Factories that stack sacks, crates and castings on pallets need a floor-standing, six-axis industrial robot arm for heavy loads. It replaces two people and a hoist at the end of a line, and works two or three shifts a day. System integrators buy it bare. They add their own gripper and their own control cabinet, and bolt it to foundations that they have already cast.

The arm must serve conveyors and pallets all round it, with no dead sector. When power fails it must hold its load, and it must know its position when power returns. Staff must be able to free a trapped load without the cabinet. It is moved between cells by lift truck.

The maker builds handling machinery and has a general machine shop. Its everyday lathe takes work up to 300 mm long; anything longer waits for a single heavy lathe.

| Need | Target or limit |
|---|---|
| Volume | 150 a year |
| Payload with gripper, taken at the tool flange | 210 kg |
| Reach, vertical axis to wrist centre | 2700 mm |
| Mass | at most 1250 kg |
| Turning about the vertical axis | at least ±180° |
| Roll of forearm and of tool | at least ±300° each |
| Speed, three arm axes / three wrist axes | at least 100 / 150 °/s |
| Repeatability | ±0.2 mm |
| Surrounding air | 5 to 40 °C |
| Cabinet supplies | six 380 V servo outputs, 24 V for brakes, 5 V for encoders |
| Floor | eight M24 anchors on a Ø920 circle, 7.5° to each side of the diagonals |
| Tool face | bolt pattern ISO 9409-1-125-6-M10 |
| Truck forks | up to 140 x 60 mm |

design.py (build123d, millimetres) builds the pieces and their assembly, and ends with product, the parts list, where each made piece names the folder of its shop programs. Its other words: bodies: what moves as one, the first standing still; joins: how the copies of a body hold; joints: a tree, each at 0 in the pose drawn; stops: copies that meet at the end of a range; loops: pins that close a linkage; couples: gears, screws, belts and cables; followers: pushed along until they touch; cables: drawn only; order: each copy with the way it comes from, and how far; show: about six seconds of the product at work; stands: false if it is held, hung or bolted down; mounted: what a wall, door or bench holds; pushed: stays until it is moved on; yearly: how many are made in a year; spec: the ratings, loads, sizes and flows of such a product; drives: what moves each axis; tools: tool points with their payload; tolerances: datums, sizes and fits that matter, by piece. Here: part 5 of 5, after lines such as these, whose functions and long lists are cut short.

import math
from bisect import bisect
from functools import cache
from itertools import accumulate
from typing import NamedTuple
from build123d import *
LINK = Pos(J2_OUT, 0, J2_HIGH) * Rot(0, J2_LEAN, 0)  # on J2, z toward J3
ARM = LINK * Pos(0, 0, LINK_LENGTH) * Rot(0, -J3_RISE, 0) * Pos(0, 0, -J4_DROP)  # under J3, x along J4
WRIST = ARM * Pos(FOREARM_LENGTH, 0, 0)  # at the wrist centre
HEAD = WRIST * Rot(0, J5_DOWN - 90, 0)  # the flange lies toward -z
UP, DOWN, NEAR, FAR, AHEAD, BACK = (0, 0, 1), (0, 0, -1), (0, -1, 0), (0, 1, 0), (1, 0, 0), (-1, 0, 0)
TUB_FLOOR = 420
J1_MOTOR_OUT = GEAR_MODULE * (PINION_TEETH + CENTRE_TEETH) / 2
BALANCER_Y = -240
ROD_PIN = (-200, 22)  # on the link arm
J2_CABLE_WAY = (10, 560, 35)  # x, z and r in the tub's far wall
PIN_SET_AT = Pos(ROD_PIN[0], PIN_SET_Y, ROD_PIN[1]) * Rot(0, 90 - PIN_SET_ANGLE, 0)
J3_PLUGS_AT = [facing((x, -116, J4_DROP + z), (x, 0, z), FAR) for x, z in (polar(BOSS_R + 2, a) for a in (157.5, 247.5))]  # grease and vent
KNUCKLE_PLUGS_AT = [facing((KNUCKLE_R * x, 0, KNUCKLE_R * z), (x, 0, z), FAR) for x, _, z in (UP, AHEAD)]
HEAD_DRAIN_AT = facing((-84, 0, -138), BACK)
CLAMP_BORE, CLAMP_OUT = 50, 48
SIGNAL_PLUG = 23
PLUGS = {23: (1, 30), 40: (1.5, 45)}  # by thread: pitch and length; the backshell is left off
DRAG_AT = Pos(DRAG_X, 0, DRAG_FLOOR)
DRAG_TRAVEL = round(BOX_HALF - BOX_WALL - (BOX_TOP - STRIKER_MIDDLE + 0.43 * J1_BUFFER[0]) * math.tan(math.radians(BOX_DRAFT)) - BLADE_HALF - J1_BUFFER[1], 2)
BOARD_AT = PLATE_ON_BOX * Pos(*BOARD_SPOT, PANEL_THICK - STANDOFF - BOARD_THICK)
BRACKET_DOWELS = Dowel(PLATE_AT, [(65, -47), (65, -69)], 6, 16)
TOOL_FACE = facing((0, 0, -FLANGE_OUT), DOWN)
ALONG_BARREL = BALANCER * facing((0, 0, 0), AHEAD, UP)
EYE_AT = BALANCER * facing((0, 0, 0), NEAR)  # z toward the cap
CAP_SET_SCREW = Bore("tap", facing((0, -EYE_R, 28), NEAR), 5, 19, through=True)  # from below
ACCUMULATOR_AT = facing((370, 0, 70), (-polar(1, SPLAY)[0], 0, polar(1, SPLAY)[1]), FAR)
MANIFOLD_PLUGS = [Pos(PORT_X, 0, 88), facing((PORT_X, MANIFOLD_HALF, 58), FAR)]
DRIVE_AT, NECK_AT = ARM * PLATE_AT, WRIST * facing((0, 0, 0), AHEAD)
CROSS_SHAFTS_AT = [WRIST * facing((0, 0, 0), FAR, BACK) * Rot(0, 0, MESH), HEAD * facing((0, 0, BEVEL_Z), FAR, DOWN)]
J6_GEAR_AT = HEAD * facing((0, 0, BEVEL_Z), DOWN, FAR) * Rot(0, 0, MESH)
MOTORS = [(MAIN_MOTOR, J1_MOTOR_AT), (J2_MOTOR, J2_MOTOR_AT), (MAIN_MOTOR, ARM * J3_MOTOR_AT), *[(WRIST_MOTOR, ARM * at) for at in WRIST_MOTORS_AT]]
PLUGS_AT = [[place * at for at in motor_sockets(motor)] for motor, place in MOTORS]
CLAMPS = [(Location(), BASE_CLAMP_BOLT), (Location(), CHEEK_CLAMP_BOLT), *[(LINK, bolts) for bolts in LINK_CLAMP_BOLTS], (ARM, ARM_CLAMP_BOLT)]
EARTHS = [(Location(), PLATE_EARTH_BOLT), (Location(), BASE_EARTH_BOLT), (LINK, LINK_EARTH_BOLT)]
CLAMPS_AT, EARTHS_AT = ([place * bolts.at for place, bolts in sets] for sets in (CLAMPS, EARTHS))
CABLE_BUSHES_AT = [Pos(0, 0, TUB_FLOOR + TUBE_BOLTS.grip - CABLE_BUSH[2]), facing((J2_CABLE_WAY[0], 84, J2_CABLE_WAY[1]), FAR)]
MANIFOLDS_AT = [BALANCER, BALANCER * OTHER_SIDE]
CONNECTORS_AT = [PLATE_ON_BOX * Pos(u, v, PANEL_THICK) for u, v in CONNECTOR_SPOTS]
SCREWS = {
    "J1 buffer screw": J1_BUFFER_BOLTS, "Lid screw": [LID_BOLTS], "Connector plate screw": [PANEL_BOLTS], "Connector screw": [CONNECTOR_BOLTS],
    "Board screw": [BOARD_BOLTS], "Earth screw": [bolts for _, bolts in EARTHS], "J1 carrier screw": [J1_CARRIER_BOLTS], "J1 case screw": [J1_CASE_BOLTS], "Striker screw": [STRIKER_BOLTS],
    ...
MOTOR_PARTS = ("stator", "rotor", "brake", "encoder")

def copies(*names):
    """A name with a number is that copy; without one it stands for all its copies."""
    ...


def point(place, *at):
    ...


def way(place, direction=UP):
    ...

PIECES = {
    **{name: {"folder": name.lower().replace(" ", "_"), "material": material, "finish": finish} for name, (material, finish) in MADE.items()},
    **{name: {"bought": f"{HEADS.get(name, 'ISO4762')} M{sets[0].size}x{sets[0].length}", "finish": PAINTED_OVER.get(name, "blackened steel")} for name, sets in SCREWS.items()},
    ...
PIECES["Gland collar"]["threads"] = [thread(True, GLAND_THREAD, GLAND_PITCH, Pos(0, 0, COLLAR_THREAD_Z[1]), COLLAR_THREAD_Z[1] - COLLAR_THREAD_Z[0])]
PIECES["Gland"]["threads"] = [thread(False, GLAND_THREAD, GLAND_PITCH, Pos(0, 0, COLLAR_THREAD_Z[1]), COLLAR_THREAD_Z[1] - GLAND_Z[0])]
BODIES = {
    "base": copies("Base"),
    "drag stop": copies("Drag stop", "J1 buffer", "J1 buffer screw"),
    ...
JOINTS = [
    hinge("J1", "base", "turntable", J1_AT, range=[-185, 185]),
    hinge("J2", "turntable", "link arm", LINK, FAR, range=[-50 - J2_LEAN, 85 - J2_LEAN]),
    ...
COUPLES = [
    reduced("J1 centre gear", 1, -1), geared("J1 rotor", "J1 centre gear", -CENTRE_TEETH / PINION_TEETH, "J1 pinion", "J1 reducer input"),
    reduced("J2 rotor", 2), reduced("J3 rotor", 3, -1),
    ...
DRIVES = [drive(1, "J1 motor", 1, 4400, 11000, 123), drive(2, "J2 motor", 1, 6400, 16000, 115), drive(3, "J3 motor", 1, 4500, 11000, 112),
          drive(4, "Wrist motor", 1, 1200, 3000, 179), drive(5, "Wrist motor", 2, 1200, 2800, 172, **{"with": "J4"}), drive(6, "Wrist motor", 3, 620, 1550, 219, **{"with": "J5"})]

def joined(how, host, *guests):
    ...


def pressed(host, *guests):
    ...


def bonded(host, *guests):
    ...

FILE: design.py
# The faces of cheek cover, trunnion, cartridge and the J2 and J5 carriers carry flange sealant, which joins nothing and isn't listed
JOINS = [
    *pressed("Connector plate", "Standoff"),  # they are clinched in
    *joined("snap", "Connector plate", "Button boot"), *pressed("Base", "J1 dowel"), *pressed("J1 reducer carrier", "Tube lip seal"),
    *pressed("Link arm", "J2 dowel", "J3 dowel"), *joined("snap", "Link arm", "Link cover"), *pressed("Forearm", "J3 lip seal", "Motor plate dowel"), *pressed("J3 reducer carrier", "J3 sealing cap"),
    *pressed("Cable tube", "Cable bush-1"), *pressed("Turntable", "Cable bush-2"),
    *pressed("Motor plate", "Bracket dowel"), *pressed("Bearing bracket", "Bearing 6811 outer"),
    *pressed("J5 pulley", "Bearing 6808 inner", "Bearing 6807 inner"), *pressed("J6 pulley", "Bearing 6804 inner"),
    *pressed("J4 tube", "Tube sleeve"), *pressed("J5 tube", "Bar sleeve"),
    *[join for k in (1, 2) for join in pressed(f"Tube sleeve-{k}", f"Bearing 6706 outer-{k}") + pressed(f"Bar sleeve-{k}", f"Bearing 6702 outer-{k}")],
    *pressed("J4 reducer case", "Screw cap"), *pressed("Wrist body", "J4 dowel", "J5 dowel", "Bearing 6208 outer", "Bearing 6008 outer", "J5 lip seal"),
    *pressed("J5 shaft", "Bearing 6208 inner", "Bearing 6008 inner", "Bearing 6802 outer", "Bearing 6901 outer", "J6 lip seal"), *pressed("J6 shaft", "Bearing 6802 inner", "Bearing 6901 inner"),
    *pressed("Trunnion", "Bearing 6820 inner", "Bearing 6001 outer-1", "Bearing 6001 outer-2", "Cross lip seal-1"), *pressed("Wrist head", "Bearing 6820 outer"),
    *pressed("Cartridge", "Bearing 6001 outer-3", "Bearing 6001 outer-4", "Cross lip seal-2"), *pressed("J6 reducer carrier", "Flange dowel"),
    *pressed("Cross shaft-1", "Bearing 6001 inner-1", "Bearing 6001 inner-2"), *pressed("Cross shaft-2", "Bearing 6001 inner-3", "Bearing 6001 inner-4"),
    *joined("weld", "Barrel", "Rear eye", "Manifold", "Gland collar"), *pressed("Rear eye", "Bearing 22210 outer"),
    # Retaining compound; keys and splines carry the torque
    *bonded("Rod eye", "Eye bearing outer"), *bonded("J5 tube", "Bearing 6706 inner"), *bonded("J6 bar", "Bearing 6702 inner"), *bonded("J5 shaft", "J5 mitre pinion"),
    *bonded("J6 shaft", "J6 mitre gear-1", "Coupling"), *bonded("Manifold-1", "Port sleeve-1"), *bonded("Manifold-2", "Port sleeve-2"),
    *bonded("Cross shaft-1", "J6 mitre gear-2", "Cheek pulley-1"), *bonded("Cross shaft-2", "J6 mitre gear-3", "Cheek pulley-2"),
    *bonded("J4 pulley", "Bearing 6811 inner", "Bearing 6808 outer"), *bonded("J5 pulley", "Bearing 6804 outer-2"),
    *bonded("J5 reducer input", "J5 mitre wheel"), *bonded("J6 reducer input", "J6 mitre gear-4"),
    # Thread-locking compound, where a single thread turns or shakes
    *bonded("J1 pinion", "Pinion set screw"), *[join for k in (1, 2, 3) for join in bonded(f"J{k + 3} motor pulley", f"Pulley set screw-{k}")],
    *bonded("Turntable", "Pivot screw"), *bonded("Link arm", "Rod pin set screw"), *bonded("Rear eye", "Cap set screw"),
    *bonded("Piston rod", "Piston screw", "Rod stud"), *bonded("Rod eye", "Rod stud"), *bonded("Gland collar", "Gland"),
]


# ---------------------------------------------------------------- order of assembly
def put(*names, by=None, travel=0, **more):
    return {"put": [copy for name in names for copy in ([name] if name[0] == "@" else copies(name))], **({"from": list(by), "travel": travel} if by else {}), **more}


def group(name, *steps):
    return {"group": name, "steps": list(steps)}


def screw_in(name, place=Location(), first=0):
    """Screws go in along their own axes."""
    bolts = SCREWS[name][first]
    start = sum(len(b.spots) for b in SCREWS[name][:first])
    return put(*copies(name)[start:start + len(bolts.spots)], by=way(place * bolts.at), travel=bolts.length + 2)


def bearing(number, copy=1):
    return f"Bearing {number} inner-{copy}", f"Bearing {number} outer-{copy}"


def reducer(axis):
    return *(f"J{axis} reducer {part}" for part in ("case", "carrier", "input")), f"J{axis} main bearing"


def motor(label, copy=1):
    return [f"{label} {part}-{copy}" for part in MOTOR_PARTS]


def sealed_reducer(axis, *steps):
    return group(f"J{axis} reducer", put(*reducer(axis)), put(f"J{axis} O-ring", in_place="opened"), *steps)


def plug_in(axis):
    return put(copies("Main plug", "Wrist plug")[axis - 1], f"Encoder plug-{axis}", by=way(PLUGS_AT[axis - 1][0]), travel=12)


def screw_on(name, screw, sets, *numbers):
    """Pieces that one screw holds each."""
    return [step for k in numbers for place, bolts in [sets[k - 1]] for step in (put(f"{name}-{k}", by=way(place * bolts.at), travel=10), screw_in(screw, place, k - 1))]


def clamp_on(*numbers):
    return screw_on("Harness clamp", "Clamp screw", CLAMPS, *numbers)


def earth_on(number):
    return screw_on("Earth lug", "Earth screw", EARTHS, number)


def wrist_motor_steps(axis):
    """The motor comes with its pulley, slides until its belt is tight, and is screwed down."""
    k = axis - 3
    return [group(f"J{axis} motor", put(*motor("Wrist motor", k)), put(f"J{axis} motor pulley", by=FORWARD, travel=60), put(f"Pulley set screw-{k}", by=way(DRIVE_AT, AHEAD), travel=8)),
            put(f"@J{axis} motor", by=REARWARD, travel=80), screw_in("Wrist motor screw", ARM, k - 1)]


def cross_shaft_steps(k):
    return [put(f"Cross lip seal-{k}", by=NEAR, travel=20), put(*bearing("6001", 2 * k - 1), by=NEAR, travel=12), put(f"@cross shaft {k}", by=FAR, travel=70),
            put(f"Gear key-{k + 1}", f"Pulley key-{k}", by=way(CROSS_SHAFTS_AT[k - 1], AHEAD), travel=6), put(f"J6 mitre gear-{k + 1}", by=NEAR, travel=25)]


def steadied(shaft, number, sleeve):
    """A long shaft with its two bearings and their sleeves."""
    return group(shaft, put(shaft), put(*bearing(number, 1), by=REARWARD, travel=420), put(*bearing(number, 2), by=FORWARD, travel=400), put(sleeve, in_place="opened"))


def buffers_on(names, screw, place):
    return [step for k, name in enumerate(copies(*names)) for step in (put(name, by=way(place * SCREWS[screw][k].at), travel=10), screw_in(screw, place, k))]


def each_in(name, places, travel=14):
    return [put(copy, by=way(at), travel=travel) for copy, at in zip(copies(name), places)]


FORWARD, REARWARD, TOOLWARD = way(ARM, AHEAD), way(ARM, BACK), way(HEAD, DOWN)
ROD_OUT, ROD_IN = way(ALONG_BARREL), way(ALONG_BARREL, DOWN)
# "wound" stands for an endless belt that is slipped over its pulleys, and "opened" for a seal that is stretched or folded into its groove
ORDER = [
    put("Base"), *clamp_on(1), *earth_on(2), put("J1 dowel", by=UP, travel=20),
    group("drag stop", put("Drag stop"), *buffers_on(["J1 buffer"], "J1 buffer screw", DRAG_AT)), put("@drag stop", by=UP, travel=100),
    sealed_reducer(1, put("Tube lip seal", by=DOWN, travel=25)),
    group("column", put("Turntable"), put("@J1 reducer", by=DOWN, travel=60), screw_in("J1 case screw"), put("Striker", by=DOWN, travel=30), screw_in("Striker screw")),
    put("@column", by=UP, travel=120), screw_in("J1 carrier screw"), put("Box lid", by=BACK, travel=220), screw_in("Lid screw"),
    group("tube", put("Cable tube"), put("Tube O-ring", in_place="opened")), put("@tube", path=[[0, 0, 215], [-J1_MOTOR_OUT, 0, 0], [0, 0, 300]]), screw_in("Tube screw"), put("J1 grease plug", by=UP, travel=12),
    *each_in("Cable bush", CABLE_BUSHES_AT, 50),
    group("J1 motor", put(*motor("J1 motor")), put("J1 pinion", by=DOWN, travel=60), put("Pinion set screw", by=AHEAD, travel=10)),
    put("Motor O-ring-1", by=UP, travel=400), put("@J1 motor", by=UP, travel=400), screw_in("J1 motor screw"), plug_in(1),
    sealed_reducer(2),
    group("link arm", put("Link arm"), *buffers_on(["J2 buffer", "J3 buffer"], "Stop buffer screw", LINK), *clamp_on(3, 4), *earth_on(3),
          put("J2 dowel", "J3 dowel", by=FAR, travel=30), put("@J2 reducer", by=FAR, travel=40), screw_in("J2 carrier screw", LINK)),
    put("@link arm", by=NEAR, travel=120), screw_in("J2 case screw"), put("Motor O-ring-2", by=FAR, travel=10), put(*motor("J2 motor"), by=FAR, travel=80), screw_in("J2 motor screw"), plug_in(2),
    put("J2 grease plug", by=FAR, travel=12), *clamp_on(2),

    sealed_reducer(3, put("J3 sealing cap", by=NEAR, travel=10)),
    group("forearm", put("Forearm"), put("J3 lip seal", by=NEAR, travel=140), put("J3 shaft", by=FAR, travel=230), put("J3 key", by=REARWARD, travel=8),
          put("@J3 reducer", by=NEAR, travel=130), screw_in("J3 case screw", ARM), put(*motor("J3 motor"), by=FAR, travel=70), screw_in("J3 motor screw", ARM), plug_in(3),
          *each_in("J3 grease plug", [ARM * at for at in J3_PLUGS_AT]), put("Hose ring", by=NEAR, travel=30), screw_in("Hose ring screw", ARM), *clamp_on(5)),
    put("@forearm", by=FAR, travel=80), screw_in("J3 carrier screw", LINK), put("Link cover", by=NEAR, travel=160),

    # The wrist body goes on without its head, so that a straight driver reaches the J4 case's screws.
    group("J6 spindle", put("J6 shaft"), put(*bearing("6802"), by=REARWARD, travel=36), put("Coupling", by=REARWARD, travel=22)),
    group("neck", put("J5 shaft"), put("@J6 spindle", by=REARWARD, travel=260), put("J6 lip seal", by=FORWARD, travel=32), put(*bearing("6901"), by=FORWARD, travel=26),
          put(*bearing("6208"), by=REARWARD, travel=20), put("J5 lip seal", by=FORWARD, travel=72), put(*bearing("6008"), by=FORWARD, travel=60),
          put("J5 key", "Gear key-1", by=FAR, travel=6), put("J5 mitre pinion", by=FORWARD, travel=46), put("J6 mitre gear-1", by=FORWARD, travel=22)),
    sealed_reducer(4),
    group("wrist", put("Wrist body"), put("@neck", by=REARWARD, travel=270), put("J4 dowel", by=REARWARD, travel=20), put("@J4 reducer", by=REARWARD, travel=20), screw_in("J4 carrier screw", WRIST),
          *each_in("Knuckle oil plug", [WRIST * at for at in KNUCKLE_PLUGS_AT])),
    put("@wrist", by=FORWARD, travel=200), screw_in("J4 case screw", ARM), put("Screw cap", by=FORWARD, travel=6),

    # The long shafts go in one by one, and the wrist drive is plugged onto them; it comes off alone when a belt is changed.
    steadied("J5 tube", "6706", "Tube sleeve"), steadied("J6 bar", "6702", "Bar sleeve"),
    put("J4 tube", by=REARWARD, travel=1020), put("@J5 tube", by=REARWARD, travel=1140), put("@J6 bar", by=REARWARD, travel=1160),
    group("bracket", put("Bearing bracket"), put(*bearing("6811", 1), by=REARWARD, travel=60), put(*bearing("6811", 2), by=FORWARD, travel=12)),
    # The inner two pulleys take their bearings on the press. The rest slides together by hand, on retaining compound, so that no force passes the balls.
    group("J6 pulley", put("J6 pulley"), put(*bearing("6804", 1), by=REARWARD, travel=10), put(*bearing("6804", 2), by=FORWARD, travel=36)),
    group("J5 pulley", put("J5 pulley"), put(*bearing("6808"), by=FORWARD, travel=84), put(*bearing("6807"), by=FORWARD, travel=38)),
    group("wrist drive", put("Motor plate"), put("Bracket dowel", "Wrist motor nut", by=FORWARD, travel=15), put("Wave washer", by=FORWARD, travel=15),
          put("@J6 pulley", by=FORWARD, travel=20), put("J6 belt", in_place="wound"), put("@J5 pulley", by=FORWARD, travel=40), put("J5 belt", in_place="wound"),
          put("J4 pulley", by=FORWARD, travel=84), put("J4 belt", in_place="wound"), put("@bracket", by=FORWARD, travel=126), screw_in("Bracket screw", ARM),
          *wrist_motor_steps(6), *wrist_motor_steps(5), *wrist_motor_steps(4)),
    put("Motor plate dowel", by=REARWARD, travel=15), put("@wrist drive", by=REARWARD, travel=140), screw_in("Motor plate screw", ARM), *[plug_in(axis) for axis in (4, 5, 6)],

    # Each cross shaft takes its far bearing first, and is pressed home by a sleeve on both of that bearing's rings.
    *[group(f"cross shaft {k}", put(f"Cross shaft-{k}"), put(*bearing("6001", 2 * k), by=FAR, travel=32)) for k in (1, 2)],
    group("trunnion", put("Trunnion"), put(*bearing("6820"), by=NEAR, travel=45), *cross_shaft_steps(1)), group("cartridge", put("Cartridge"), *cross_shaft_steps(2)), sealed_reducer(5, put("J5 mitre wheel", by=FAR, travel=26)),
    sealed_reducer(6, put("Gear shim", by=way(HEAD), travel=22), put("Gear key-4", by=way(J6_GEAR_AT, AHEAD), travel=6), put("J6 mitre gear-4", by=way(HEAD), travel=22),
                   put("Flange dowel", by=TOOLWARD, travel=10)),
    put("Wrist head", by=TOOLWARD, travel=180), put("J5 dowel", by=NEAR, travel=100), put("@trunnion", by=FAR, travel=90), screw_in("Trunnion screw", WRIST),
    put("@J5 reducer", by=NEAR, travel=125), screw_in("J5 carrier screw", WRIST), screw_in("J5 case screw", HEAD), put("Dome", by=NEAR, travel=20), screw_in("Dome screw", HEAD), screw_in("Dome screw", HEAD, 1),
    # The first cheek pulley has its rim inside and the second outside; the belt goes on between them, and the cartridge is then drawn back and screwed down.
    put("@cartridge", by=FAR, travel=90), put("Cheek pulley-1", by=FAR, travel=26), put("Cheek belt", in_place="wound"), screw_in("Cartridge screw", HEAD), put("Cheek pulley-2", by=FAR, travel=26),
    put("Cheek cover", by=FAR, travel=10), screw_in("Cheek cover screw", HEAD), put("Head grease plug", by=NEAR, travel=12), *each_in("Head drain plug", [HEAD * HEAD_DRAIN_AT]),
    put("@J6 reducer", by=TOOLWARD, travel=70), screw_in("J6 case screw", HEAD), put("Tool flange", by=TOOLWARD, travel=12), screw_in("Flange screw", HEAD),

    group("piston", put("Piston"), put("Piston O-ring", "Piston seal", in_place="opened"), put("Piston rod", by=ROD_OUT, travel=15), screw_in("Piston screw", ALONG_BARREL),
          put("Rod stud", by=ROD_OUT, travel=40)),
    group("rod eye", put("Rod eye"), put("Eye bearing inner", "Eye bearing outer", by=NEAR, travel=42)),
    group("gland bush", put("Gland bush"), put("Rod seal", "Bush back-up ring", "Bush O-ring", in_place="opened")), group("gland", put("Gland"), put("Rod wiper", in_place="opened")),
    *[group(f"sleeve {k}", put(f"Port sleeve-{k}"), put(f"Barrel port O-ring-{k}", f"Manifold port O-ring-{k}", in_place="opened")) for k in (1, 2)],
    group("counterbalance", put("Barrel"), put("Rear eye", by=ROD_IN, travel=10), *each_in("Manifold", MANIFOLDS_AT, 15), put("Gland collar", by=ROD_OUT, travel=35),
          put("@piston", by=ROD_OUT, travel=385), put("@gland bush", by=ROD_OUT, travel=100), put("@gland", by=ROD_OUT, travel=110),
          put("Lock nut", by=ROD_OUT, travel=45), put("@rod eye", by=ROD_OUT, travel=32), put(*bearing("22210"), by=NEAR, travel=50), put("Pivot spacer", by=FAR, travel=28),
          *[put(f"@sleeve {k}", by=way(at), travel=62) for k, at in enumerate(MANIFOLDS_AT, 1)], *each_in("Plug seal", MANIFOLDS_AT), *each_in("Side port seal", [at * MANIFOLD_PLUGS[1] for at in MANIFOLDS_AT]),
          put("Bleed plug", by=way(MANIFOLDS_AT[0]), travel=10), put("Burst plug", by=way(MANIFOLDS_AT[1]), travel=10), put("Filling valve", by=NEAR, travel=10), put("Pressure gauge", by=FAR, travel=10)),
    put("@counterbalance", path=[[round(115 * v, 2) for v in ROD_IN], [0, -200, 0]]), put("Pivot pin", by=NEAR, travel=115), screw_in("Pivot screw"), put("Pivot cap", by=NEAR, travel=28),
    put("Cap set screw", by=way(EYE_AT * CAP_SET_SCREW.at), travel=22), put("Rod pin", by=NEAR, travel=170), put("Rod pin set screw", by=way(LINK * PIN_SET_AT), travel=48),
    *[step for name in ("Accumulator seal", "Accumulator") for step in each_in(name, [at * ACCUMULATOR_AT for at in MANIFOLDS_AT], 18)],

    group("rear panel", put("Connector plate"), put("Standoff", by=AHEAD, travel=8), put("Button boot", by=BACK, travel=12), put("Brake board", by=AHEAD, travel=10), screw_in("Board screw"),
          put("Power connector", "Arm connector", "Signal connector", by=BACK, travel=20), screw_in("Connector screw"), *earth_on(1)),
    put("Plate gasket", by=BACK, travel=8), put("Gasket spacer", by=BACK, travel=8), put("@rear panel", by=BACK, travel=40), screw_in("Connector plate screw"),
]


# ---------------------------------------------------------------- harness
def stations(body_name, place, *rows):
    return [(body_name, Vector(point(place, *at)), Vector(way(place, heading)).normalized()) for at, heading in rows]


def clamped(body_name, number, sense):
    return stations(body_name, CLAMPS_AT[number - 1], *[((CLAMP_OUT, sense * y, CLAMP_BORE / 2 + 5), (0, sense, 0)) for y in (-12, 12)])


IN_BASE = clamped("base", 1, -1) + stations("base", Location(), ((-75, 0, 147), AHEAD), ((0, 0, 222), UP))
IN_TUBE = stations("turntable", Location(), ((0, 0, TUB_FLOOR + 20), UP))
OUT_OF_TUB = stations("turntable", Location(), ((J2_CABLE_WAY[0], 80, J2_CABLE_WAY[1]), FAR), ((J2_CABLE_WAY[0], 130, J2_CABLE_WAY[1]), FAR))
UP_THE_CHEEK = stations("turntable", Location(), ((75, 195, 625), (0.6, 0, 0.8)), ((200, 100, 770), (0.75, -0.45, 0.4)), ((292, 64, 790), (1, -0.3, 0.25))) + clamped("turntable", 2, -1)
# The loops are as long as the far ends of the ranges need, 620 at J2 and 1035 at J3; only their shape in this pose is drawn
J2_LOOP = (stations("turntable", Location(), ((334, 118, 1010), (-0.15, 0, 1)))
           + stations("link arm", LINK, ((-28, 90, 480), (0, -0.45, 0.9)), ((-10, -15, 545), (0.3, -1, 0)), ((15, -85, 470), DOWN)) + clamped("link arm", 3, -1))
IN_LINK = (stations("link arm", LINK, ((0, -170, 286), NEAR), ((0, -195, 286), NEAR), ((0, -275, 366), UP), ((0, -291, 816), UP), ((0, -218, 889), FAR), ((0, -145, 816), DOWN))
           + clamped("link arm", 4, -1))
J3_LOOP = (stations("link arm", LINK, ((-45, -136, 500), DOWN), ((-115, -100, 415), (-1, 0.5, 0)), ((-185, -64, 495), UP))
           + stations("forearm", ARM, ((-174, -58, -260), (0.09, 0, 1))) + clamped("forearm", 5, 1))
TO_LINK = IN_BASE + IN_TUBE + OUT_OF_TUB + UP_THE_CHEEK + J2_LOOP + IN_LINK
TO_ELBOW = TO_LINK + J3_LOOP + stations("forearm", ARM, ((-168, 85, -190), FAR))
# Each axis: the trunk that it follows, its own last points, and its power cable's diameter
RUNS = [(IN_BASE + IN_TUBE, stations("turntable", Location(), ((40, 0, 545), UP)), 12),
        (IN_BASE + IN_TUBE + OUT_OF_TUB, stations("turntable", Location(), ((85, 215, 590), (1, 0.25, 0.5))), 14),
        (TO_ELBOW, stations("forearm", ARM, ((-225, 290, -50), (-0.1, 0.3, 0.95))), 12),
        (TO_ELBOW, stations("forearm", ARM, ((-250, 165, -150), (-0.9, 0.2, 0.4)), ((-390, 155, -100), (-1, -0.2, 0.2))), 10),
        (TO_ELBOW, stations("forearm", ARM, ((-230, 235, -80), (-0.4, 0.3, 0.85)), ((-390, 262, 35), (-1, 0, 0.2))), 10),
        (TO_ELBOW, stations("forearm", ARM, ((-235, 205, -95), (-0.4, 0.3, 0.85)), ((-425, 225, 0), (-1, -0.1, 0)), ((-504, 152, 36), (0, -1, 0.4))), 10)]
ENCODER_CABLE, BUNDLE = 7, (18, 7.5)  # the encoder cables lie inside the ring of power cables


def strand(trunk, radius, angle):
    """One cable of the bundle, which keeps its place in it round every bend."""
    heading = trunk[0][2]
    side = heading.cross(Vector(UP)).normalized().rotate(Axis((0, 0, 0), heading), angle) * radius
    for body_name, at, ahead in trunk:
        if (pivot := heading.cross(ahead)).length > 1e-6:
            side = side.rotate(Axis((0, 0, 0), pivot), heading.get_angle(ahead))
        heading = ahead
        yield body_name, at + side, ahead


def cable(d, finish, rows):
    return {"d": d, "finish": finish, "through": [[body_name, [round(v, 1) for v in at], [round(v, 3) for v in heading]] for body_name, at, heading in rows]}


def terminal(connector, u, v):
    return stations("base", CONNECTORS_AT[connector], ((u, v, -16), DOWN))


def motor_cable(axis, signal):
    trunk, branch, d = RUNS[axis - 1]
    pin = terminal(2, 8 if axis % 2 else -8, 16 * ((axis - 1) // 2) - 4) if signal else terminal(0, 0, 22 * axis - 28) if axis < 3 else terminal(1, 0, 17 * axis - 72)
    _, length = PLUGS[SIGNAL_PLUG if signal else MOTORS[axis - 1][0].plug]
    plug = stations(trunk[-1][0], PLUGS_AT[axis - 1][signal], ((0, 0, length), DOWN))
    return cable(ENCODER_CABLE if signal else d, "black rubber", pin + list(strand(trunk + branch, BUNDLE[signal], 60 * axis)) + plug)


def earth_wire(number, body_name, pin, reach, high, slope=0.2, trunk=()):
    return cable(4, "green plastic", [*pin, *trunk, *stations(body_name, EARTHS_AT[number - 1], ((reach, 0, high), (-1, 0, slope)), ((8, 0, 3), (-1, 0, -0.3)))])


BOARD_PLUGS = {"brakes": (-34, 18), "backup": (32, -33)}  # on the board's back
CABLES = [*[motor_cable(axis, signal) for axis in range(1, 7) for signal in (0, 1)],
          *[cable(5, "grey plastic", terminal(2, u, -24) + stations("base", BOARD_AT, ((x, y, -45), (0.4, 0, 1)), ((x, y, -9), UP))) for u, (x, y) in zip((-8, 8), BOARD_PLUGS.values())],
          earth_wire(1, "base", terminal(0, 8, -26), 36, 30, -0.3), earth_wire(2, "base", terminal(1, 0, -36), 60, 22),
          earth_wire(3, "link arm", terminal(0, -8, -26), 40, 19, trunk=TO_LINK[:-3])]

product = {
    "name": "Six-axis industrial robot arm, 210 kg, 2700 mm",
    "yearly": 150,
    "pieces": PIECES,
    "bodies": BODIES,
    "joins": JOINS,
    # The bracket's two dowels stand close together, and are reamed to close positions in both pieces.
    "tolerances": {name: {"features": [{"at": [x, y, side * BRACKET_DOWELS.length / 4], "size": "H7", "position": 0.02} for x, y in BRACKET_DOWELS.spots]}
                   for name, side in (("Motor plate", -1), ("Bearing bracket", 1))},
    "joints": JOINTS,
    "stops": [{"joint": "drag", "at": side * DRAG_TRAVEL, "between": [buffer, "Base-1"]} for side, buffer in zip((1, -1), copies("J1 buffer"))],
    "loops": [{"between": ["piston", "link arm"], "at": point(LINK, ROD_PIN[0], BALANCER_Y, ROD_PIN[1]), "axis": FAR}],
    "couples": COUPLES,
    "followers": [{"joint": "drag", "between": ["Drag stop-1", "Striker-1"], "pushed": True}],
    "drives": DRIVES,
    "tools": [{"on": "Tool flange-1", "at": point(HEAD * TOOL_FACE), "payload_kg": 210}],
    # Rails, all fused in the controller's cabinet, whose stop circuit takes the torque off and drops the brake rail:
    #   3 x 380 V from six servo drives. Power connector: J1 19 A (46 A peak), J2 26 A (63 A peak). Arm connector: J3 19 A (43 A peak), J4 to J6 8 A (19 A peak).
    #     The motors are wound for 350 V at their top speed; their cores are 2.5, 4, 2.5 and 1 mm2.
    #   24 V, 6 A for the brakes, one output each, on the signal connector; the brake board's six buttons feed them from a fused hand-release input there.
    #   5 V, 1 A for the encoders, on the signal connector; the brake board's 3.6 V cell keeps their turn counts.
    # Each motor has one power cable (three phases, earth, brake pair) and one encoder cable (supply, data, backup, thermistor), in the order J1 to J6.
    # Then come the board's brake lead and backup lead, and the earth wires of rear plate, base and link arm; turntable and forearm are earthed by their motors.
    # The brake pairs cross over to the signal connector behind the plate, and a conduit wraps the bundle; neither is drawn
    "cables": CABLES,
    "order": ORDER,
    "show": [{"move": {"J1": -55, "J2": 42, "J3": -4, "J5": -38}, "seconds": 1.2}, {"move": {"J2": 8, "J3": -14, "J5": 6}, "seconds": 0.8},
             {"move": {"J1": 65, "J6": 180}, "seconds": 1.4}, {"move": {"J2": 46, "J3": -16, "J5": -30, "J6": 350}, "seconds": 1.1},
             {"move": {"J1": 20, "J2": -15, "J3": -10, "J4": 140, "J5": -45, "J6": 175}, "seconds": 1.2},
             {"move": {"J1": 0, "J2": 0, "J3": 0, "J4": 0, "J5": 0, "J6": 0}, "seconds": 1.2}],
    "stands": False,
    "mounted": ["Base-1"],
    # The counterbalance is filled to 120 bar at its shortest. A quick move to full lean brings it to 242 bar and 45 kN, and to 268 bar at 55 degrees C; it bursts its disc at 330.
    "spec": {"grams": 1131000, "volts": 380, "loads": [{"in": "Barrel-1", "bar": 275}], "mates": [["Tool flange-1", "PCD 125"], ["Base-1", "PCD 920"]]},
}
